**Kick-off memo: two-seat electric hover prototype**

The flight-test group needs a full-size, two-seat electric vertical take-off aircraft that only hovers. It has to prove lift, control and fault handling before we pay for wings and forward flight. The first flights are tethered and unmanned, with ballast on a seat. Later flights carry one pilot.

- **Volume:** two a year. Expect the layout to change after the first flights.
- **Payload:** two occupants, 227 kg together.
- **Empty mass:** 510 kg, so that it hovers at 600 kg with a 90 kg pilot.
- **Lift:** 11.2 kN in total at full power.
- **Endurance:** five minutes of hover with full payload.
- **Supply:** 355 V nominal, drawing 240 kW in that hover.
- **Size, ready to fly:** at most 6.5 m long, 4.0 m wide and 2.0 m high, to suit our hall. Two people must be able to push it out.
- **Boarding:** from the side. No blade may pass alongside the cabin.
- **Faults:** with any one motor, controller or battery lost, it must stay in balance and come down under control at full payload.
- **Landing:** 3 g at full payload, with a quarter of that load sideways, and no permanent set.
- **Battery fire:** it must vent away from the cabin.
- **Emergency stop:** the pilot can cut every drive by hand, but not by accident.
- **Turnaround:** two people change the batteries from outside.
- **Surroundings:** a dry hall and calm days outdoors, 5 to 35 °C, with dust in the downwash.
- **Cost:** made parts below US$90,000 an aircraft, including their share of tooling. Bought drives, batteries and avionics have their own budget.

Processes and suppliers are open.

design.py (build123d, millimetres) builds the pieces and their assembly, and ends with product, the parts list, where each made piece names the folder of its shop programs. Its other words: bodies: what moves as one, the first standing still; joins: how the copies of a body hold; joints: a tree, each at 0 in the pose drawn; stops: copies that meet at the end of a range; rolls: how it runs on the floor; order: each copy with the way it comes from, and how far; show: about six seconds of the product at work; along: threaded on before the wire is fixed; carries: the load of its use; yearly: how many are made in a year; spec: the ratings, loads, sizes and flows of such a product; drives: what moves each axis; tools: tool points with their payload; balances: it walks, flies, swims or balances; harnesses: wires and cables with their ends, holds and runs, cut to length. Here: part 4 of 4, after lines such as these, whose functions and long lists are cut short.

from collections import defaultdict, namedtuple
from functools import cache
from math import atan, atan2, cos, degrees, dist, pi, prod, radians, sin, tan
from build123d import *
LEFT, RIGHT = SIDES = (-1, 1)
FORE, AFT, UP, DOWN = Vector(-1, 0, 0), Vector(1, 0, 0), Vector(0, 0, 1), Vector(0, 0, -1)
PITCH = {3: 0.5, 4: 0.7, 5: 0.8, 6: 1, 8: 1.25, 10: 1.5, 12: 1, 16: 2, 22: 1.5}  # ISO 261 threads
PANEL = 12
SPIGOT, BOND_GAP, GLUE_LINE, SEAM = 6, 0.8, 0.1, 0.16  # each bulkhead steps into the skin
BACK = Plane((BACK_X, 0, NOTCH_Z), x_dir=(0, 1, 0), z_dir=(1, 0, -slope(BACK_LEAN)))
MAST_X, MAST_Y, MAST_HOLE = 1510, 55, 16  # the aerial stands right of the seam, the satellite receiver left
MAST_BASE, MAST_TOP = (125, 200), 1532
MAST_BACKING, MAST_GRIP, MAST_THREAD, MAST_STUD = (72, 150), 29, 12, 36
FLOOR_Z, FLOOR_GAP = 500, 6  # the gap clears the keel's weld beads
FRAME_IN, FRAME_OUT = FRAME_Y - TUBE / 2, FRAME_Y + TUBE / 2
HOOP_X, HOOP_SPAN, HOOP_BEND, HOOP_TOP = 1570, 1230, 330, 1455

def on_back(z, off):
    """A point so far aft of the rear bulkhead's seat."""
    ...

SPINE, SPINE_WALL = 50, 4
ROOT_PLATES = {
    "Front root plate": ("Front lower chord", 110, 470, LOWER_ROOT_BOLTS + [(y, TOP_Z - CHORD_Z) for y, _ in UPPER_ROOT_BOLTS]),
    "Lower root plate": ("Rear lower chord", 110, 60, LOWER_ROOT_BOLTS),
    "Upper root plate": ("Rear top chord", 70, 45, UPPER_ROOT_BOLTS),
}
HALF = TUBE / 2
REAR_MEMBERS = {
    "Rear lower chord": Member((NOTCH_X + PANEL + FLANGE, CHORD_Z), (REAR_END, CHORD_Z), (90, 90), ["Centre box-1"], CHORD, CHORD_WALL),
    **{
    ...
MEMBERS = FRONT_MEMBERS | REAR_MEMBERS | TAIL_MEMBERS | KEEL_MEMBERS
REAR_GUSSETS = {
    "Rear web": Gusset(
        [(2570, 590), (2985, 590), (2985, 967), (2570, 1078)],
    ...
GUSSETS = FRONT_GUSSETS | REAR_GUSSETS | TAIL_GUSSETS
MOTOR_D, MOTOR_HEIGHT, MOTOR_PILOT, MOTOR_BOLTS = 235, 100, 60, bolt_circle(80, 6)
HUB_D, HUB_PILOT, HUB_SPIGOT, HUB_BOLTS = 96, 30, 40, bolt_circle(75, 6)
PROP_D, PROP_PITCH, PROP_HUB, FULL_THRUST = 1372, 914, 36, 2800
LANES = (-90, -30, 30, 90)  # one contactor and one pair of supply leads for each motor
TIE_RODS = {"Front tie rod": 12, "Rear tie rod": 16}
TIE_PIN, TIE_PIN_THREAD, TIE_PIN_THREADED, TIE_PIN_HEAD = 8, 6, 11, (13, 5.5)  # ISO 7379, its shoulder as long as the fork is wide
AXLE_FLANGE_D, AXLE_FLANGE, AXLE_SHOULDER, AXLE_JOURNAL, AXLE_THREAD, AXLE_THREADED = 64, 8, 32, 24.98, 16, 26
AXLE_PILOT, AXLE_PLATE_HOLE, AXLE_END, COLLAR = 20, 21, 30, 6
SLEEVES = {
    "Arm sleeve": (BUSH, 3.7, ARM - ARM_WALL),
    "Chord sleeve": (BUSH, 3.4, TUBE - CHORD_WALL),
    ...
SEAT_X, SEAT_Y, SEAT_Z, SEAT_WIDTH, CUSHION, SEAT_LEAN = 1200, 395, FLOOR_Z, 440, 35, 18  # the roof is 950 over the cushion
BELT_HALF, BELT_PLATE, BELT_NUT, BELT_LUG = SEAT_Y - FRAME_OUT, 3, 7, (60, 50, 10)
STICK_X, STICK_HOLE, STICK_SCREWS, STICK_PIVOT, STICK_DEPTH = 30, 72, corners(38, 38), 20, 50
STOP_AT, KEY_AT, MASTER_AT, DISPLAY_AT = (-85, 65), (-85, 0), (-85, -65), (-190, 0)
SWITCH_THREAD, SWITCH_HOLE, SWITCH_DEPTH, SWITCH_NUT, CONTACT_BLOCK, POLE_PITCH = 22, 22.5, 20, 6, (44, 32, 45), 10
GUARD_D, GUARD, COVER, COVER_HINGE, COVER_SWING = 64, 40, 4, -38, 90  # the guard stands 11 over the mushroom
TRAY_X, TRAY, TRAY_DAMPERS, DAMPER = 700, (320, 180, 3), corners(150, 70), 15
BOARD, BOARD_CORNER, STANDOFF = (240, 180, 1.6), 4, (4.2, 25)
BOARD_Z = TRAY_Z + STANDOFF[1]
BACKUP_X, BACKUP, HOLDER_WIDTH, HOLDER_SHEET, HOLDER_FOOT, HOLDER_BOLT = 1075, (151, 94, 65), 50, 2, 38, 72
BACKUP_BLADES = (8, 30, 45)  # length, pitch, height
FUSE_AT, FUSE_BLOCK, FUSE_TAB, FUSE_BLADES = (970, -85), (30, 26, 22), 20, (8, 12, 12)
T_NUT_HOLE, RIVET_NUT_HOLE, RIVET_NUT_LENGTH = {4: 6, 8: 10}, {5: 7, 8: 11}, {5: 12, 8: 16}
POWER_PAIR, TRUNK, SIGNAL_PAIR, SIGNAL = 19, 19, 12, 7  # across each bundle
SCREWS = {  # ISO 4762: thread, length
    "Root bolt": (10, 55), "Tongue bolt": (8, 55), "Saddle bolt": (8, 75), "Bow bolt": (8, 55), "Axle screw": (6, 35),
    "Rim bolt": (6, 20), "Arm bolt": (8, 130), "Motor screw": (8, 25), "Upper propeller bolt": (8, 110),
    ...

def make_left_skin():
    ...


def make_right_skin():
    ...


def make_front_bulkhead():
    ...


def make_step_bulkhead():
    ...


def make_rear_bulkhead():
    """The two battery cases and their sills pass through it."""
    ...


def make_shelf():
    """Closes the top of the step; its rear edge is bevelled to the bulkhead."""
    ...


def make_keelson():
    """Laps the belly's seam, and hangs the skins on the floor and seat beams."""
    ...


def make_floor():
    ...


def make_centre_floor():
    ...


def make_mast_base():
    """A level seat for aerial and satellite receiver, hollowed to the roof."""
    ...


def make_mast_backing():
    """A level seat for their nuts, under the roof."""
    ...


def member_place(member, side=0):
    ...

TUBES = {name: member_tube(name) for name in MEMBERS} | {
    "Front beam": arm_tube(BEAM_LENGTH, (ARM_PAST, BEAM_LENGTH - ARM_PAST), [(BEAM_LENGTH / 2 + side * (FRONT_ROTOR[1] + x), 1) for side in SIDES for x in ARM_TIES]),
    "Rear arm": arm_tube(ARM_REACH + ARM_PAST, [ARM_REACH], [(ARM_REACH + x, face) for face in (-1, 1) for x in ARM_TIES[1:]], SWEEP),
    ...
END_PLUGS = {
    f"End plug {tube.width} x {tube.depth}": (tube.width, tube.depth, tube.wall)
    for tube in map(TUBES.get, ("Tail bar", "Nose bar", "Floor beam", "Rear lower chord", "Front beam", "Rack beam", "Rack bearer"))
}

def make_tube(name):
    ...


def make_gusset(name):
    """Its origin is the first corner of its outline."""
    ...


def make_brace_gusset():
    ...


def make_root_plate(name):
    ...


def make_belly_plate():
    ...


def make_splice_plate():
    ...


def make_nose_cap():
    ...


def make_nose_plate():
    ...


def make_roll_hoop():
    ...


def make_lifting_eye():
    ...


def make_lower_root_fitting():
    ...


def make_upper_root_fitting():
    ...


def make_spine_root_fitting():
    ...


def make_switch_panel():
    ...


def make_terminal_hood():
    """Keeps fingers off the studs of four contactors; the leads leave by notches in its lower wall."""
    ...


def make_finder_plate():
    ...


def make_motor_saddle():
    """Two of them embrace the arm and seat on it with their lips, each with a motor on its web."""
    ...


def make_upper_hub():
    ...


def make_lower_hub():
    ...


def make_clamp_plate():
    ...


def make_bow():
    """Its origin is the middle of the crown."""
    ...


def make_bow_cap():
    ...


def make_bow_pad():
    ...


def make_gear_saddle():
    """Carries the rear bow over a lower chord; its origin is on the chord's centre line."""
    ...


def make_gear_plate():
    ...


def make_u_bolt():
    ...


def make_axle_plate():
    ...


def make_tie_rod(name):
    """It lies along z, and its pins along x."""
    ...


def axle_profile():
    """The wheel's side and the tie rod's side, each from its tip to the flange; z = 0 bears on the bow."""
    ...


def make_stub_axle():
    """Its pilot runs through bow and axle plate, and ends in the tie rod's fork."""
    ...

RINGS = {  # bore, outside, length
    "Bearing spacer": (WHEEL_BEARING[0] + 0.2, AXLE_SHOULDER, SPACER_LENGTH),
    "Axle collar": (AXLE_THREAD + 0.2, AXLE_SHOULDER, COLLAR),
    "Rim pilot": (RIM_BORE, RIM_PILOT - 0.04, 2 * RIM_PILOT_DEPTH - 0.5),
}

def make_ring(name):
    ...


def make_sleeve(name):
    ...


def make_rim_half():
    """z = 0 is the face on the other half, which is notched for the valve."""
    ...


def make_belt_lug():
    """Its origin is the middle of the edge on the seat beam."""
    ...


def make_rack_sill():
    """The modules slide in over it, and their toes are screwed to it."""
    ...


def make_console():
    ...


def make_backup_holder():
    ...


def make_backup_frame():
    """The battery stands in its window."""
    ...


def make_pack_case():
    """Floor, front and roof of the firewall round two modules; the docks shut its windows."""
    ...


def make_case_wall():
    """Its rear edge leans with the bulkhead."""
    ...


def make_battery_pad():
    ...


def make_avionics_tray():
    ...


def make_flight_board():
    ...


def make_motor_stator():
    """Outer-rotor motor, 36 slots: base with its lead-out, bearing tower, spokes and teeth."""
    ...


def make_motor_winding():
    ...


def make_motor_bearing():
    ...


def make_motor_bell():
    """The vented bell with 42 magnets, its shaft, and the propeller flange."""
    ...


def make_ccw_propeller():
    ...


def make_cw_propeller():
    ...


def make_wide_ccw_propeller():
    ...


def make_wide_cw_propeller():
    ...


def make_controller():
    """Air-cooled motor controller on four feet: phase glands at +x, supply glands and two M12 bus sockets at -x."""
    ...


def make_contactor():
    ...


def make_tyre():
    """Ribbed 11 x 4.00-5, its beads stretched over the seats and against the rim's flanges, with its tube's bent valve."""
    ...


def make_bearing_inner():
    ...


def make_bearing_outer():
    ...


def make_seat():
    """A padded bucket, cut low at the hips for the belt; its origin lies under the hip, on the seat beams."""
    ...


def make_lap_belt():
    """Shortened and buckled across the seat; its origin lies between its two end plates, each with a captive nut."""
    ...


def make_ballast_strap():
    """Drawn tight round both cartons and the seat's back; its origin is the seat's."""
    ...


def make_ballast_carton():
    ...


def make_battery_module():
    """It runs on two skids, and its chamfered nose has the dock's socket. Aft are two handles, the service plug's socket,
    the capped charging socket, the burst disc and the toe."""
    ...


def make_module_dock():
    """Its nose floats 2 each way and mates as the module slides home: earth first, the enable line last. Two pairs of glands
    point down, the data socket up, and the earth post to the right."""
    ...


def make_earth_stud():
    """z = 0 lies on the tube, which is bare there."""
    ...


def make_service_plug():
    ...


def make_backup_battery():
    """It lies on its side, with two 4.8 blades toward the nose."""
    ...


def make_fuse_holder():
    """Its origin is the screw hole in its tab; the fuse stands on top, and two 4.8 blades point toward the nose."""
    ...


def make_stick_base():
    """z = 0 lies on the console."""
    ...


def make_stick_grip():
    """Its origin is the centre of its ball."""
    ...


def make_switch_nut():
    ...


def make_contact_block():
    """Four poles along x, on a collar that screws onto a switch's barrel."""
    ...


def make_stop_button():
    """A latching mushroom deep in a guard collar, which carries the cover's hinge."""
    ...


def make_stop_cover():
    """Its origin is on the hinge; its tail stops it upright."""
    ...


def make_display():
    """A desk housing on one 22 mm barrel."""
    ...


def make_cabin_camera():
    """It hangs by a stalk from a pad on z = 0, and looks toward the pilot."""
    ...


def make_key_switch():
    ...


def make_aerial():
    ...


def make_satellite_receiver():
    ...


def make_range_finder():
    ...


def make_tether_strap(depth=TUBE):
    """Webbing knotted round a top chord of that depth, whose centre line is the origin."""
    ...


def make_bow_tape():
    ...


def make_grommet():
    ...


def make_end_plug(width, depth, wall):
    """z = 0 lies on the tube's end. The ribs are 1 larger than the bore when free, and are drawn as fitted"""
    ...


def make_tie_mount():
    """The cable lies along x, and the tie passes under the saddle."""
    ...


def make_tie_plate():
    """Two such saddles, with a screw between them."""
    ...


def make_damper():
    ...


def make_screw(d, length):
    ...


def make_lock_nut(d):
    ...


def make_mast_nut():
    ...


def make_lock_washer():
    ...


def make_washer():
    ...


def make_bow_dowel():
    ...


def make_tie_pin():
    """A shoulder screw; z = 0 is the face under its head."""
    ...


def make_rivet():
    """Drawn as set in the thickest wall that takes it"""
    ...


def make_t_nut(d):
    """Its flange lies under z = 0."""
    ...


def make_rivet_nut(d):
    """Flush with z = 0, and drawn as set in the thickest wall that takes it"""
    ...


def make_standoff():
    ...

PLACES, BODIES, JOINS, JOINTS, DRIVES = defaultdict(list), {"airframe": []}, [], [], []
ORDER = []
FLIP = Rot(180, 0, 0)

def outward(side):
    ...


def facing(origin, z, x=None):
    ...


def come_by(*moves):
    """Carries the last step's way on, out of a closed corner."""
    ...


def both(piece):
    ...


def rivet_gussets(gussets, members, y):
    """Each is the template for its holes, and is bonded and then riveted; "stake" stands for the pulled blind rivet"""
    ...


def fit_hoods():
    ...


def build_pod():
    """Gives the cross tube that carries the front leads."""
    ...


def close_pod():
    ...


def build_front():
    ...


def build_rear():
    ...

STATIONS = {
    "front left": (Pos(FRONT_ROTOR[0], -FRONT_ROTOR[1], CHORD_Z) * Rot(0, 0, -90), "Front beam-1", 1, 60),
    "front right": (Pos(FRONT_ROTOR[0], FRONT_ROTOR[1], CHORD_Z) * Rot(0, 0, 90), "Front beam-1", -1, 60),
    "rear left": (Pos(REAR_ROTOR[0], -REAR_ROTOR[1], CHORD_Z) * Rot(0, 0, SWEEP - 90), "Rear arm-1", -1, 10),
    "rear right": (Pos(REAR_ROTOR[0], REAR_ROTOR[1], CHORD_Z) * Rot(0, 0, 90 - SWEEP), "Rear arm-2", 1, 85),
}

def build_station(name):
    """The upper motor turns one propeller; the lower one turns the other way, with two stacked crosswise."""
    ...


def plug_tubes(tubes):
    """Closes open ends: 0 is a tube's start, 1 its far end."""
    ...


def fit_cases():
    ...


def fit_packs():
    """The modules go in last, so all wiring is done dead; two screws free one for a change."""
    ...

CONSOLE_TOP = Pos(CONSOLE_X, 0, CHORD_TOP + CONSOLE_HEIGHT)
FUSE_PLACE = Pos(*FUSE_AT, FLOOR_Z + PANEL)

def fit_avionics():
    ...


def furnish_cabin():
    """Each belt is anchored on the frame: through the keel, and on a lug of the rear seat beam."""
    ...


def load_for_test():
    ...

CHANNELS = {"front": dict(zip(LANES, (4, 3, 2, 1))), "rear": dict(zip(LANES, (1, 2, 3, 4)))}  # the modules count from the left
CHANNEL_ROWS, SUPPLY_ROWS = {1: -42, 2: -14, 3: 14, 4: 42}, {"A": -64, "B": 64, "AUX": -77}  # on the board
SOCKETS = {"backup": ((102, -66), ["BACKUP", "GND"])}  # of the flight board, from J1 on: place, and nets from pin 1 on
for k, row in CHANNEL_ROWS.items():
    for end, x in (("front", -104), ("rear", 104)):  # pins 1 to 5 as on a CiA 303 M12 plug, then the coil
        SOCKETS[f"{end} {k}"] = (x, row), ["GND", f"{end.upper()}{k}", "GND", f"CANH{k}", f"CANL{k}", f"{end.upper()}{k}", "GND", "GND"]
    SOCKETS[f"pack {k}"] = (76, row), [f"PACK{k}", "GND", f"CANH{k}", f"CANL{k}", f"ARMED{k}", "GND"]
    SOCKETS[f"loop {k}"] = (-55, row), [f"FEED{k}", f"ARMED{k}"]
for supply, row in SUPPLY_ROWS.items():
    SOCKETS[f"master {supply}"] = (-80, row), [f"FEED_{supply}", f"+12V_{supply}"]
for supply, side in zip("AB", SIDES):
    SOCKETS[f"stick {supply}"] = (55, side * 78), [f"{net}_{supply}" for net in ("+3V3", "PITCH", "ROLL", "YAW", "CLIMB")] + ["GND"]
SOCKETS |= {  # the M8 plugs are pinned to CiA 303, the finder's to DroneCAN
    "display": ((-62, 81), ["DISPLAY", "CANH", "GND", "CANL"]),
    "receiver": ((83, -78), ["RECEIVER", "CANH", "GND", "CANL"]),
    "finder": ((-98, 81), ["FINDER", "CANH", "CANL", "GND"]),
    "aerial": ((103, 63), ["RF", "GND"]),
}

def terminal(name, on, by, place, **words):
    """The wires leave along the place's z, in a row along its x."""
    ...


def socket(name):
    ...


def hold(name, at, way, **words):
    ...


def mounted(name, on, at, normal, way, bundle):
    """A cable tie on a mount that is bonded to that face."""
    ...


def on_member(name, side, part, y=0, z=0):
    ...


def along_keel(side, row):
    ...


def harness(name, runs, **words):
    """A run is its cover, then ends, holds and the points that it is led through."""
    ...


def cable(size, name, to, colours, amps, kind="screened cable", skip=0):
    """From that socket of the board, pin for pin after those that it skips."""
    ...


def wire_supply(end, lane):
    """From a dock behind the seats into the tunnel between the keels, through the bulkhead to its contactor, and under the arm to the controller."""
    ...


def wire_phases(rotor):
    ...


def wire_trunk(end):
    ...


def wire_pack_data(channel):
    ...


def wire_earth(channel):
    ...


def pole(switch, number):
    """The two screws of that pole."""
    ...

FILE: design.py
def wire_console():
    under = lambda at, depth: CONSOLE_TOP * Pos(*at, -depth) * FLIP
    for lane, side in zip("AB", SIDES):
        stick = terminal("stick", "Stick base-1", "JST XH 6", under((STICK_X, side * 15), STICK_DEPTH), keyed="either lane may take either half")
        board = socket(f"stick {lane}")
        harness(f"stick {lane}", [(None, board, (board.at + stick.at) / 2 + FORE * 60, stick)],
                cables=[cable(0.14, f"stick {lane}", "stick", "red white green yellow grey black", 0.03)])
    display, board = terminal("display", "Display-1", "M8 4", under(DISPLAY_AT, SWITCH_DEPTH)), socket("display")
    harness("display", [(None, board, board.at + (-60, 0, 85), display.at + (0, 40, -70), display)], cables=[cable(0.14, "display", "display", "brown white blue black", 0.3)])
    for k in CHANNEL_ROWS:
        board, key, stop = socket(f"loop {k}"), pole("key", k), pole("stop", k)
        fork = hold("fork", (key.at + stop.at) / 2 + DOWN * 60, UP)
        wires = [[f"FEED{k}", f"{board.name}.1", "key.1", "AWG20 red", 0.5], [f"KEYED{k}", "key.2", "stop.1", "AWG20 white", 0.5],
                 [f"ARMED{k}", "stop.2", f"{board.name}.2", "AWG20 yellow", 0.5]]
        harness(f"stop loop {k}", [("sleeve", board, (board.at + fork.at) / 2 + AFT * 45, fork), (None, fork, key), (None, fork, stop)], wires=wires)
    for k, supply in enumerate(("AUX", "A", "B"), 1):
        board, master = socket(f"master {supply}"), pole("master", k)
        harness(f"master {supply}", [(None, board, (board.at + master.at) / 2 + (AFT * 70 if board.at.Y < 0 else FORE * 65), master)],
                cables=[cable(0.5, f"master {supply}", "master", "brown black", 0.4, "cable")])
    blades = facing((BACKUP_X - BACKUP[0] / 2 - BACKUP_BLADES[0], 0, FLOOR_Z + PANEL + BACKUP_BLADES[2]), FORE, outward(RIGHT))
    battery = terminal("battery", "Backup battery-1", "spade 4.8", blades, pitch=BACKUP_BLADES[1])
    blades = FUSE_PLACE * facing((-FUSE_TAB - FUSE_BLOCK[0] / 2 - FUSE_BLADES[0], 0, FUSE_BLADES[2]), FORE, outward(LEFT))
    fuse = terminal("fuse", "Fuse holder-1", "spade 4.8", blades, pitch=FUSE_BLADES[1])
    board = socket("backup")
    fork = hold("fork", board.at + (50, 0, 15), AFT)
    wires = [["CELLS", "battery.1", "fuse.1", "AWG18 red", 3], ["BACKUP", "fuse.2", f"{board.name}.1", "AWG18 red", 3], ["GND", f"{board.name}.2", "battery.2", "AWG18 black", 3]]
    harness("backup", [("twisted", board, board.at + (18, 0, 20), fork), (None, fork, battery), (None, fork, fuse)], wires=wires)


def down_from_roof(side):
    """The ties of a mast's cable: on the rear bulkhead, down a brace and along the keel."""
    x, z = on_back(1370, -SPIGOT)
    down = -Plane(member_place(MEMBERS["Rear brace"])).x_dir
    ties = [mounted("bulkhead", "Rear bulkhead-1", (x, side * MAST_Y, z), -BACK.z_dir, -BACK.y_dir, SIGNAL)]
    for k, part in enumerate((0.62, 0.15), 1):
        ties.append(mounted(f"brace {k}", both("Rear brace")[side > 0], on_member("Rear brace", side, part, -side * HALF), outward(-side), down, SIGNAL))
        come_by(UP * 200, FORE * 300)
    return ties + along_keel(side, 0)


def wire_mast():
    foot = lambda side: Pos(MAST_X, side * MAST_Y, MAST_TOP - MAST_STUD) * FLIP
    sag = lambda side: [(HOOP_X, side * MAST_Y, HOOP_TOP - 45), (MAST_X + 260, side * MAST_Y, MAST_TOP - 105)]
    receiver = terminal("receiver", "Satellite receiver-1", "M8 4", foot(LEFT), after="Mast nut-1")
    aerial = terminal("aerial", "Aerial-1", "SMA", foot(RIGHT), after="Mast nut-1")
    jack = terminal("board", "Flight board-1", "SMA", Pos(TRAY_X, 0, BOARD_Z) * Pos(*SOCKETS["aerial"][0], BOARD[2] + 1))
    board = socket("receiver")
    harness("satellite", [(None, receiver, *sag(LEFT), *down_from_roof(LEFT), board.at + (40, -10, 60), board)],
            cables=[cable(0.14, "receiver", "receiver", "brown white blue black", 0.1)])
    harness("radio", [(None, aerial, *sag(RIGHT), *down_from_roof(RIGHT), jack.at + (40, 15, 65), jack)],
            cables=[{"kind": "coax RG316", "d": 2.5, "from": "board", "to": "aerial", "amps": 0.05}])


HARNESSES, BRIDGES, CONTACTORS = [], {}, {}
KEEL_BRIDGE = build_pod()
BRIDGES["front"], CONTACTORS["front"] = build_front()
BRIDGES["rear"], CONTACTORS["rear"] = build_rear()
ROTORS = {rotor: drive for name in STATIONS for rotor, drive in build_station(name).items()}
plug_tubes({"Front beam": (0, 1), "Nose bar": (0, 1), "Tail bar": (0, 1), "Rear arm": (1,), "Rear lower chord": (1,), "Lower boom": (0,)})
fit_avionics()
for rotor in ROTORS:
    wire_phases(rotor)
for end in BRIDGES:
    wire_trunk(end)
for end in CHANNELS:
    for lane in LANES:
        wire_supply(end, lane)
fit_cases()
for channel in CHANNEL_ROWS:
    wire_pack_data(channel)
    wire_earth(channel)
wire_console()
wire_mast()
fit_hoods()
rivet_gussets(REAR_GUSSETS, REAR_MEMBERS, FRAME_OUT)  # the rear contactors' bay stays open above and below
furnish_cabin()
close_pod()
fit_packs()
load_for_test()


def copies(piece, shape):
    return [place * shape for place in PLACES[piece]]


if __name__ == "__main__":
    assembly = Compound(children=[
        *copies("Floor beam", make_tube("Floor beam")),  # Floor beam
        *copies("Keel", make_tube("Keel")),  # Keel
        *copies("Front brace", make_tube("Front brace")),  # Front brace
        *copies("Rear brace", make_tube("Rear brace")),  # Rear brace
        *copies("Rear strut", make_tube("Rear strut")),  # Rear strut
        *copies("Seat beam", make_tube("Seat beam")),  # Seat beam
        *copies("Cross tube", make_tube("Cross tube")),  # Cross tube
        *copies("Front root plate", make_root_plate("Front root plate")),  # Front root plate
        *copies("Lower root plate", make_root_plate("Lower root plate")),  # Lower root plate
        *copies("Upper root plate", make_root_plate("Upper root plate")),  # Upper root plate
        *copies("Brace gusset", make_brace_gusset()),  # Brace gusset
        *copies("End plug 40 x 40", make_end_plug(*END_PLUGS["End plug 40 x 40"])),  # End plug 40 x 40
        *copies("Rivet nut M8", make_rivet_nut(8)),  # Rivet nut M8
        *copies("Floor", make_floor()),  # Floor
        *copies("T nut M8", make_t_nut(8)),  # T nut M8
        *copies("Battery pad", make_battery_pad()),  # Battery pad
        *copies("Floor screw", make_screw(*SCREWS["Floor screw"])),  # Floor screw
        *copies("Centre floor", make_centre_floor()),  # Centre floor
        *copies("T nut M4", make_t_nut(4)),  # T nut M4
        *copies("Rivet nut M5", make_rivet_nut(5)),  # Rivet nut M5
        *copies("Front bulkhead", make_front_bulkhead()),  # Front bulkhead
        *copies("Step bulkhead", make_step_bulkhead()),  # Step bulkhead
        *copies("Shelf", make_shelf()),  # Shelf
        *copies("Rear bulkhead", make_rear_bulkhead()),  # Rear bulkhead
        *copies("Grommet", make_grommet()),  # Grommet
        *copies("Root bush", make_sleeve("Root bush")),  # Root bush
        *copies("Front beam", make_tube("Front beam")),  # Front beam
        *copies("Front lower chord", make_tube("Front lower chord")),  # Front lower chord
        *copies("Nose chord", make_tube("Nose chord")),  # Nose chord
        *copies("Nose post", make_tube("Nose post")),  # Nose post
        *copies("Beam post", make_tube("Beam post")),  # Beam post
        *copies("Bay post", make_tube("Bay post")),  # Bay post
        *copies("Nose diagonal", make_tube("Nose diagonal")),  # Nose diagonal
        *copies("Bay diagonal", make_tube("Bay diagonal")),  # Bay diagonal
        *copies("Stub post", make_tube("Stub post")),  # Stub post
        *copies("Front top chord", make_tube("Front top chord")),  # Front top chord
        *copies("Gear tube", make_tube("Gear tube")),  # Gear tube
        *copies("Sway brace", make_tube("Sway brace")),  # Sway brace
        *copies("Nose bar", make_tube("Nose bar")),  # Nose bar
        *copies("Belly plate", make_belly_plate()),  # Belly plate
        *copies("Lifting eye", make_lifting_eye()),  # Lifting eye
        *copies("Switch panel", make_switch_panel()),  # Switch panel
        *copies("Contactor", make_contactor()),  # Contactor
        *copies("Contactor screw", make_screw(*SCREWS["Contactor screw"])),  # Contactor screw
        *copies("Nose gusset", make_gusset("Nose gusset")),  # Nose gusset
        *copies("Rivet", make_rivet()),  # Rivet
        *copies("Stay gusset", make_gusset("Stay gusset")),  # Stay gusset
        *copies("Beam head gusset", make_gusset("Beam head gusset")),  # Beam head gusset
        *copies("Bay head gusset", make_gusset("Bay head gusset")),  # Bay head gusset
        *copies("Beam foot gusset", make_gusset("Beam foot gusset")),  # Beam foot gusset
        *copies("Bay foot gusset", make_gusset("Bay foot gusset")),  # Bay foot gusset
        *copies("Knee doubler", make_gusset("Knee doubler")),  # Knee doubler
        *copies("Nose cap", make_nose_cap()),  # Nose cap
        *copies("Nose plate", make_nose_plate()),  # Nose plate
        *copies("Finder plate", make_finder_plate()),  # Finder plate
        *copies("Range finder", make_range_finder()),  # Range finder
        *copies("Sensor screw", make_screw(*SCREWS["Sensor screw"])),  # Sensor screw
        *copies("Lower root fitting", make_lower_root_fitting()),  # Lower root fitting
        *copies("Tongue bolt", make_screw(*SCREWS["Tongue bolt"])),  # Tongue bolt
        *copies("Nut M8", make_lock_nut(8)),  # Nut M8
        *copies("Upper root fitting", make_upper_root_fitting()),  # Upper root fitting
        *copies("U bolt", make_u_bolt()),  # U bolt
        *copies("Gear plate", make_gear_plate()),  # Gear plate
        *copies("Gear screw", make_screw(*SCREWS["Gear screw"])),  # Gear screw
        *copies("Bow pad", make_bow_pad()),  # Bow pad
        *copies("Bow", make_bow()),  # Bow
        *copies("Bow sleeve", make_sleeve("Bow sleeve")),  # Bow sleeve
        *copies("Bow cap", make_bow_cap()),  # Bow cap
        *copies("Bow bolt", make_screw(*SCREWS["Bow bolt"])),  # Bow bolt
        *copies("Root bolt", make_screw(*SCREWS["Root bolt"])),  # Root bolt
        *copies("Nut M10", make_lock_nut(10)),  # Nut M10
        *copies("Axle plate", make_axle_plate()),  # Axle plate
        *copies("Front tie rod", make_tie_rod("Front tie rod")),  # Front tie rod
        *copies("Stub axle", make_stub_axle()),  # Stub axle
        *copies("Tie pin", make_tie_pin()),  # Tie pin
        *copies("Axle screw", make_screw(*SCREWS["Axle screw"])),  # Axle screw
        *copies("Tyre", make_tyre()),  # Tyre
        *copies("Rim half", make_rim_half()),  # Rim half
        *copies("Rim bolt", make_screw(*SCREWS["Rim bolt"])),  # Rim bolt
        *copies("Nut M6", make_lock_nut(6)),  # Nut M6
        *copies("Bearing outer", make_bearing_outer()),  # Bearing outer
        *copies("Bearing inner", make_bearing_inner()),  # Bearing inner
        *copies("Bearing spacer", make_ring("Bearing spacer")),  # Bearing spacer
        *copies("Axle collar", make_ring("Axle collar")),  # Axle collar
        *copies("Nut M16", make_lock_nut(16)),  # Nut M16
        *copies("Centre box", make_tube("Centre box")),  # Centre box
        *copies("Rear lower chord", make_tube("Rear lower chord")),  # Rear lower chord
        *copies("Root post", make_tube("Root post")),  # Root post
        *copies("Mid post", make_tube("Mid post")),  # Mid post
        *copies("End post", make_tube("End post")),  # End post
        *copies("Rear diagonal", make_tube("Rear diagonal")),  # Rear diagonal
        *copies("Rear top chord", make_tube("Rear top chord")),  # Rear top chord
        *copies("Rear arm", make_tube("Rear arm")),  # Rear arm
        *copies("Splice plate", make_splice_plate()),  # Splice plate
        *copies("Lower boom", make_tube("Lower boom")),  # Lower boom
        *copies("Tail post", make_tube("Tail post")),  # Tail post
        *copies("Tail diagonal", make_tube("Tail diagonal")),  # Tail diagonal
        *copies("Upper boom", make_tube("Upper boom")),  # Upper boom
        *copies("Tail bar", make_tube("Tail bar")),  # Tail bar
        *copies("Tail gusset", make_gusset("Tail gusset")),  # Tail gusset
        *copies("Chord sleeve", make_sleeve("Chord sleeve")),  # Chord sleeve
        *copies("Gear saddle", make_gear_saddle()),  # Gear saddle
        *copies("Saddle bolt", make_screw(*SCREWS["Saddle bolt"])),  # Saddle bolt
        *copies("Rear tie rod", make_tie_rod("Rear tie rod")),  # Rear tie rod
        *copies("Arm sleeve", make_sleeve("Arm sleeve")),  # Arm sleeve
        *copies("Motor saddle", make_motor_saddle()),  # Motor saddle
        *copies("Motor stator", make_motor_stator()),  # Motor stator
        *copies("Motor bell", make_motor_bell()),  # Motor bell
        *copies("Motor winding", make_motor_winding()),  # Motor winding
        *copies("Motor bearing", make_motor_bearing()),  # Motor bearing
        *copies("Motor screw", make_screw(*SCREWS["Motor screw"])),  # Motor screw
        *copies("Arm bolt", make_screw(*SCREWS["Arm bolt"])),  # Arm bolt
        *copies("Controller", make_controller()),  # Controller
        *copies("Controller screw", make_screw(*SCREWS["Controller screw"])),  # Controller screw
        *copies("Upper hub", make_upper_hub()),  # Upper hub
        *copies("Wide CCW propeller", make_wide_ccw_propeller()),  # Wide CCW propeller
        *copies("Clamp plate", make_clamp_plate()),  # Clamp plate
        *copies("Lock washer", make_lock_washer()),  # Lock washer
        *copies("Upper propeller bolt", make_screw(*SCREWS["Upper propeller bolt"])),  # Upper propeller bolt
        *copies("Lower hub", make_lower_hub()),  # Lower hub
        *copies("CW propeller", make_cw_propeller()),  # CW propeller
        *copies("Lower propeller bolt", make_screw(*SCREWS["Lower propeller bolt"])),  # Lower propeller bolt
        *copies("Wide CW propeller", make_wide_cw_propeller()),  # Wide CW propeller
        *copies("CCW propeller", make_ccw_propeller()),  # CCW propeller
        *copies("End plug 100 x 100", make_end_plug(*END_PLUGS["End plug 100 x 100"])),  # End plug 100 x 100
        *copies("End plug 30 x 30", make_end_plug(*END_PLUGS["End plug 30 x 30"])),  # End plug 30 x 30
        *copies("End plug 25 x 25", make_end_plug(*END_PLUGS["End plug 25 x 25"])),  # End plug 25 x 25
        *copies("End plug 40 x 100", make_end_plug(*END_PLUGS["End plug 40 x 100"])),  # End plug 40 x 100
        *copies("End plug 40 x 120", make_end_plug(*END_PLUGS["End plug 40 x 120"])),  # End plug 40 x 120
        *copies("End plug 50 x 50", make_end_plug(*END_PLUGS["End plug 50 x 50"])),  # End plug 50 x 50
        *copies("Damper", make_damper()),  # Damper
        *copies("Avionics tray", make_avionics_tray()),  # Avionics tray
        *copies("Standoff", make_standoff()),  # Standoff
        *copies("Flight board", make_flight_board()),  # Flight board
        *copies("Board screw", make_screw(*SCREWS["Board screw"])),  # Board screw
        *copies("Tray screw", make_screw(*SCREWS["Tray screw"])),  # Tray screw
        *copies("Backup frame", make_backup_frame()),  # Backup frame
        *copies("Backup battery", make_backup_battery()),  # Backup battery
        *copies("Backup holder", make_backup_holder()),  # Backup holder
        *copies("Fuse holder", make_fuse_holder()),  # Fuse holder
        *copies("Tie mount", make_tie_mount()),  # Tie mount
        *copies("Service plug", make_service_plug()),  # Service plug
        *copies("Battery module", make_battery_module()),  # Battery module
        *copies("Pack case", make_pack_case()),  # Pack case
        *copies("Earth stud", make_earth_stud()),  # Earth stud
        *copies("Terminal hood", make_terminal_hood()),  # Terminal hood
        *copies("Hood screw", make_screw(*SCREWS["Hood screw"])),  # Hood screw
        *copies("Rear web", make_gusset("Rear web")),  # Rear web
        *copies("Seat", make_seat()),  # Seat
        *copies("Lap belt", make_lap_belt()),  # Lap belt
        *copies("Belt screw", make_screw(*SCREWS["Belt screw"])),  # Belt screw
        *copies("Seat bolt", make_screw(*SCREWS["Seat bolt"])),  # Seat bolt
        *copies("Console", make_console()),  # Console
        *copies("Stick base", make_stick_base()),  # Stick base
        *copies("Stick grip", make_stick_grip()),  # Stick grip
        *copies("Stick screw", make_screw(*SCREWS["Stick screw"])),  # Stick screw
        *copies("Nut M5", make_lock_nut(5)),  # Nut M5

        *copies("Stop button", make_stop_button()),  # Stop button
        *copies("Key switch", make_key_switch()),  # Key switch
        *copies("Switch nut", make_switch_nut()),  # Switch nut
        *copies("Console screw", make_screw(*SCREWS["Console screw"])),  # Console screw
        *copies("Left skin", make_left_skin()),  # Left skin
        *copies("Right skin", make_right_skin()),  # Right skin
        *copies("Mast base", make_mast_base()),  # Mast base
        *copies("Mast backing", make_mast_backing()),  # Mast backing
        *copies("Satellite receiver", make_satellite_receiver()),  # Satellite receiver
        *copies("Aerial", make_aerial()),  # Aerial
        *copies("Mast nut", make_mast_nut()),  # Mast nut
        *copies("Ballast carton", make_ballast_carton()),  # Ballast carton
        *copies("Tether strap", make_tether_strap()),  # Tether strap
        *copies("Hoop stay", make_tube("Hoop stay")),  # Hoop stay
        *copies("Rack beam", make_tube("Rack beam")),  # Rack beam
        *copies("Rack rail", make_tube("Rack rail")),  # Rack rail
        *copies("Rack bearer", make_tube("Rack bearer")),  # Rack bearer
        *copies("Belt lug", make_belt_lug()),  # Belt lug
        *copies("Rack sill", make_rack_sill()),  # Rack sill
        *copies("Roll hoop", make_roll_hoop()),  # Roll hoop
        *copies("Keelson", make_keelson()),  # Keelson
        *copies("Spine root fitting", make_spine_root_fitting()),  # Spine root fitting
        *copies("Bow dowel", make_bow_dowel()),  # Bow dowel
        *copies("Case wall", make_case_wall()),  # Case wall
        *copies("Module dock", make_module_dock()),  # Module dock
        *copies("Tie plate", make_tie_plate()),  # Tie plate
        *copies("Stop cover", make_stop_cover()),  # Stop cover
        *copies("Display", make_display()),  # Display
        *copies("Contact block", make_contact_block()),  # Contact block
        *copies("Cabin camera", make_cabin_camera()),  # Cabin camera
        *copies("Ballast strap", make_ballast_strap()),  # Ballast strap
        *copies("Bow tape", make_bow_tape()),  # Bow tape
        *copies("Dock screw", make_screw(*SCREWS["Dock screw"])),  # Dock screw
        *copies("Toe screw", make_screw(*SCREWS["Toe screw"])),  # Toe screw
        *copies("Tie screw", make_screw(*SCREWS["Tie screw"])),  # Tie screw
        *copies("Belt bolt", make_screw(*SCREWS["Belt bolt"])),  # Belt bolt
        *copies("Keel sleeve", make_sleeve("Keel sleeve")),  # Keel sleeve
        *copies("Rim pilot", make_ring("Rim pilot")),  # Rim pilot
        *copies("Washer M8", make_washer()),  # Washer M8
        *copies("Rear tether strap", make_tether_strap(SPINE)),  # Rear tether strap
    ])


# ======== Product

AL, HARD_AL, SHEET_AL = "aluminium 6061-T6", "aluminium 7075-T6", "aluminium 5052-H32"
BLACK, WHITE = "#1f2123 paint", "#f2f3f4 paint"


def made(names, material, finish, **words):
    return {name: {"folder": name.lower().replace(" ", "_"), "material": material, "finish": finish, **words} for name in names}


def unit(bought, material, finish, grams, **words):
    return {"bought": bought, "material": material, "finish": finish, "grams": grams, **words}


def thread(d, start, end, male=False):
    return {"male": male, "d": d, "pitch": PITCH[d], "from": start, "to": end}


def tapped(d, points, start, end):
    return [thread(d, (x, y, start), (x, y, end)) for x, y in points]


MOTOR = "outer-rotor brushless motor 235 x 100, 450 V, 32 kW (46 kW peak), sensorless"
BATTERY = ("sealed lithium battery module 355 V 17 Ah on PTFE skids, with protection board (BMS), thermistors, insulation monitor, burst disc, "
           "service plug, charging socket, two-pole relay, two 150 A fused and precharged outlets and 13.8 V 3 A converter")
STICK = "dual-channel Hall-effect joystick 3.3 V, three axes and climb wheel, spring-centred"
STOP = "emergency stop button 22 mm with guard collar and flip cover"
BEARING = "sealed ball bearing 6305-2RS, 25 x 62 x 17"
SWITCH_THREADS = [thread(SWITCH_THREAD, (0, 0, 0), (0, 0, -SWITCH_DEPTH), True)]
MAST_THREADS = [thread(MAST_THREAD, (0, 0, -MAST_STUD), (0, 0, 0), True)]
AXLE_TIP = axle_profile()[0][0][1]
PIECES = {
    **made(["Left skin", "Right skin"], "ABS V0", WHITE, inside=BLACK),
    **made(["Front bulkhead"], "plywood", WHITE),
    **made(["Rear bulkhead"], "plywood", "#4a4c52 paint"),
    **made(["Step bulkhead", "Shelf", "Floor", "Centre floor", "Keelson"], "plywood", BLACK),
    **made(["Mast base", "Mast backing", "Terminal hood"], "PA12", "black plastic"),
    **made([*TUBES, *ROOT_PLATES, *GUSSETS, "Brace gusset", "Belly plate", "Splice plate", "Lifting eye", "Nose cap"], AL, BLACK),
    **made(["Roll hoop", "Rack sill", "Belt lug"], AL, BLACK),
    **made(["Nose plate", "Switch panel", "Finder plate", "Motor saddle", *SLEEVES, "Gear saddle", "Gear plate"], AL, "aluminium"),
    **made(["Lower root fitting", "Upper root fitting", "Spine root fitting", "Clamp plate", "Bow cap"], HARD_AL, "aluminium"),
    **made(["Upper hub", "Lower hub", "Rim half"], AL, BLACK),
    **made(["Bow"], HARD_AL, "#b4b6a0 paint"),
    **made(TIE_RODS, "stainless steel 304", "stainless steel"),
    **made(["Stub axle"], "alloy steel 42CrMo4", "blackened steel",  # from quenched and tempered bar
           threads=[thread(AXLE_THREAD, (0, 0, AXLE_TIP), (0, 0, AXLE_TIP - AXLE_THREADED), True)]),
    **made(["Axle plate"], "structural steel S355", "zinc steel"),
    **made(["U bolt"], "stainless steel 304", "stainless steel"),  # from cold-drawn rod
    **made(RINGS, HARD_AL, "aluminium"),
    **made(["Bow pad", "Battery pad"], "rubber EPDM", "black rubber"),
    **made(["Console"], SHEET_AL, BLACK),
    **made(["Pack case", "Case wall"], "stainless steel 304", BLACK),
    **made(["Avionics tray", "Backup holder", "Backup frame"], SHEET_AL, "aluminium"),
    **made(["Flight board"], "FR4", "green"),
    "Motor stator": unit(MOTOR, AL, BLACK, 4450, threads=tapped(8, MOTOR_BOLTS, 0, 14)),
    "Motor winding": unit(MOTOR, "copper", "copper", 2400),
    "Motor bearing": unit(MOTOR, "bearing steel 100Cr6", "steel", 130),
    "Motor bell": unit(MOTOR, "steel C45", BLACK, 4050, threads=tapped(8, HUB_BOLTS, MOTOR_HEIGHT, 78)),
    "CCW propeller": unit("carbon propeller 54 x 36 inch, counter-clockwise", "carbon", "#1b1c1e plastic", 1100),
    "CW propeller": unit("carbon propeller 54 x 36 inch, clockwise", "carbon", "#1b1c1e plastic", 1100),
    "Wide CCW propeller": unit("wide-bladed carbon propeller 54 x 36 inch, counter-clockwise", "carbon", "#1b1c1e plastic", 1350),
    "Wide CW propeller": unit("wide-bladed carbon propeller 54 x 36 inch, clockwise", "carbon", "#1b1c1e plastic", 1350),
    "Controller": unit("motor controller 450 V 150 A, air-cooled, with isolated and terminated CAN input", AL, "aluminium", 2900),
    "Contactor": unit("sealed contactor 900 V 250 A, coil 12 V 2 W", "PA6-GF30", "black plastic", 380),
    "Battery module": unit(BATTERY, AL, "dark grey plastic", 38000),
    "Module dock": unit("blind-mate battery receptacle 600 V, four 175 A poles, earth and six signal contacts, finger-safe", "PPS-GF40", "black plastic", 600),
    "Service plug": unit(BATTERY, "PA6-GF30", "orange plastic", 250),
    "Backup battery": unit("LiFePO4 battery 12 V 7 Ah with protection board and thermistor", "ABS", "black plastic", 950),
    "Fuse holder": unit("fuse holder with 5 A blade fuse, 32 V", "PA6", "black plastic", 15),
    "Earth stud": unit("blind-riveted earth stud M6 with lock nut", "stainless steel 304", "stainless steel", 12),
    "Tyre": unit("ribbed tyre 11 x 4.00-5, 8 ply, with inner tube", "rubber", "black rubber", 1400),
    "Bearing inner": unit(BEARING, "bearing steel 100Cr6", "steel", 70),
    "Bearing outer": unit(BEARING, "bearing steel 100Cr6", "steel", 160),
    "Seat": unit("padded composite bucket seat", "PA6-GF30", "#242528 plastic", 4200),
    "Lap belt": unit("lap belt 48 mm with buckle and steel end plates", "PA6", "#b3202c plastic", 450,
                     threads=[thread(10, (0, side * BELT_HALF, 0), (0, side * (BELT_HALF - BELT_PLATE - BELT_NUT), 0)) for side in SIDES]),
    "Ballast strap": unit("lashing strap 25 mm with cam buckle", "fabric", "black plastic", 110),
    "Ballast carton": unit("carton of test ballast", "card", "#6b6055 paint", 20000, prop=True),
    "Stick base": unit(STICK, "PA6-GF30", "grey plastic", 450),
    "Stick grip": unit(STICK, "PA6-GF30", "black plastic", 250),
    "Stop button": unit(STOP, "PA6", "red plastic", 70, threads=SWITCH_THREADS),
    "Stop cover": unit(STOP, "PC", "clear", 16),
    "Key switch": unit("key switch 22 mm", "zinc", "chrome", 60, threads=SWITCH_THREADS),
    "Contact block": unit("four-pole contact block 6 A for 22 mm controls, closed in the running position", "PA6", "grey plastic", 50,
                          threads=tapped(SWITCH_THREAD, [(0, 0)], 0, SWITCH_DEPTH)),
    "Display": unit("CAN display 4.3 inch 5 V 1.5 W with warning sounder", "ABS", "grey plastic", 280, threads=SWITCH_THREADS),
    "Cabin camera": unit("action camera on an adhesive mount, self-contained", "ABS", "black plastic", 130),
    "Switch nut": unit("ring nut M22 x 1.5", "PA6", "black plastic", 3, threads=tapped(SWITCH_THREAD, [(0, 0)], 0, 6)),
    "Aerial": unit("whip aerial 915 MHz with SMA socket", "ABS", "black plastic", 45, threads=MAST_THREADS),
    "Satellite receiver": unit("CAN GNSS receiver with compass 5 V 0.5 W", "ABS", "black plastic", 80, threads=MAST_THREADS),
    "Mast nut": {"bought": "ISO4035 M12x1"},
    "Range finder": unit("CAN lidar and optical flow sensor 5 V 0.6 W", "ABS", "black plastic", 30),
    "Tether strap": unit("webbing tether strap", "fabric", "#e3cf6e plastic", 120),
    "Rear tether strap": unit("webbing tether strap, long", "fabric", "#e3cf6e plastic", 130),
    "Bow tape": unit("cloth tape 60 mm", "fabric", "black plastic", 15),
    "Grommet": unit("rubber grommet 24 for a 32 hole", "rubber", "black rubber", 12),
    **{name: unit(f"ribbed tube plug {w} x {h}", "HDPE", "black plastic", round(w * h / 270)) for name, (w, h, _) in END_PLUGS.items()},
    "Tie mount": unit("cable tie mount 25 x 25, for bonding", "PA6", "black plastic", 2),
    "Tie plate": unit("two-way cable tie plate for an M5 screw", "PA6", "black plastic", 4),
    "Damper": unit("silicone gel vibration mount 15 x 15 M4, 2.5 N/mm", "silicone", "black rubber", 6,  # 19 Hz under the tray; the rotors hover at 40 to 45
                   threads=[thread(4, (0, 0, 0), (0, 0, -10), True), thread(4, (0, 0, DAMPER), (0, 0, DAMPER - 6))]),
    "Rivet": unit("blind rivet 4.8 x 12 ISO 15983", "stainless steel 304", "stainless steel", 2, set=True),
    **{f"Rivet nut M{d}": unit(f"flush rivet nut M{d}", "mild steel S235", "zinc steel", d - 3, threads=tapped(d, [(0, 0)], 0, -length), set=True)
       for d, length in RIVET_NUT_LENGTH.items()},
    "Lock washer": unit("wedge-locking washer pair M8", "spring steel", "zinc steel", 1.5),
    "Washer M8": {"bought": "ISO7089 M8"},
    "Bow dowel": {"bought": "ISO2338 8x20"},
    "Tie pin": unit("shoulder screw ISO 7379 8 x 20, class 12.9", "alloy steel 42CrMo4", "blackened steel", 15,
                    threads=[thread(TIE_PIN_THREAD, (0, 0, -AXLE_PILOT - TIE_PIN_THREADED), (0, 0, -AXLE_PILOT), True)]),
    "Standoff": {"bought": "STANDOFF M3x25"},
    **{f"T nut M{d}": unit(f"bonded T-nut M{d}", "mild steel S235", "zinc steel", d, threads=tapped(d, [(0, 0)], PANEL - 1, -1.5)) for d in T_NUT_HOLE},
    **{f"Nut M{d}": {"bought": f"ISO7040 M{d}"} for d in (5, 6, 8, 10, 16)},
    **{name: {"bought": f"ISO4762 M{d}x{length}"} for name, (d, length) in SCREWS.items()},
}


def rotors_at(turns):
    return {rotor: 360 * turns for rotor in ROTORS}


product = {
    "name": "Two-seat eVTOL hover prototype",
    "yearly": 2,
    "pieces": PIECES,
    "bodies": BODIES,
    "joins": JOINS,
    "joints": JOINTS,
    "stops": [{"joint": "stop cover", "at": angle, "between": ["Stop cover-1", "Stop button-1"]} for angle in (0, COVER_SWING)],
    "drives": DRIVES,
    "balances": True,
    "rolls": {"along": FORE, "wheels": [[body, parts[0]] for body, parts in BODIES.items() if body.endswith("wheel")]},
    "tools": [{"on": seat, "at": (SEAT_X - 150, side * SEAT_Y, SEAT_Z + CUSHION), "payload_kg": 113.5} for seat, side in zip(both("Seat"), (RIGHT, LEFT))],
    "carries": [{"on": [seat], "newtons": 1115} for seat in both("Seat")],
    "harnesses": HARNESSES,
    "order": ORDER,
    "show": [
        {"move": {"roll": 600}, "seconds": 1.5},
        {"move": rotors_at(1), "seconds": 1, "steady": True},
        {"move": rotors_at(3) | {"stick.tilt": 18}, "seconds": 1.2, "steady": True},
        {"move": rotors_at(6) | {"stick.tilt": -10, "stick.lean": 15}, "seconds": 1.3, "steady": True},
        {"move": rotors_at(9) | {"stick.tilt": 0, "stick.lean": 0, "stick.turn": 15}, "seconds": 1.3, "steady": True},
    ],
    # 600 kg in the hover, less a pilot of 90 kg.
    "spec": {"grams": 510000, "volts": 355, "watts": 240000,
             "loads": [{"on": arm, "newtons": FULL_THRUST, "way": UP, "at": station.position} for station, arm, *_ in list(STATIONS.values())[::2]]},
}
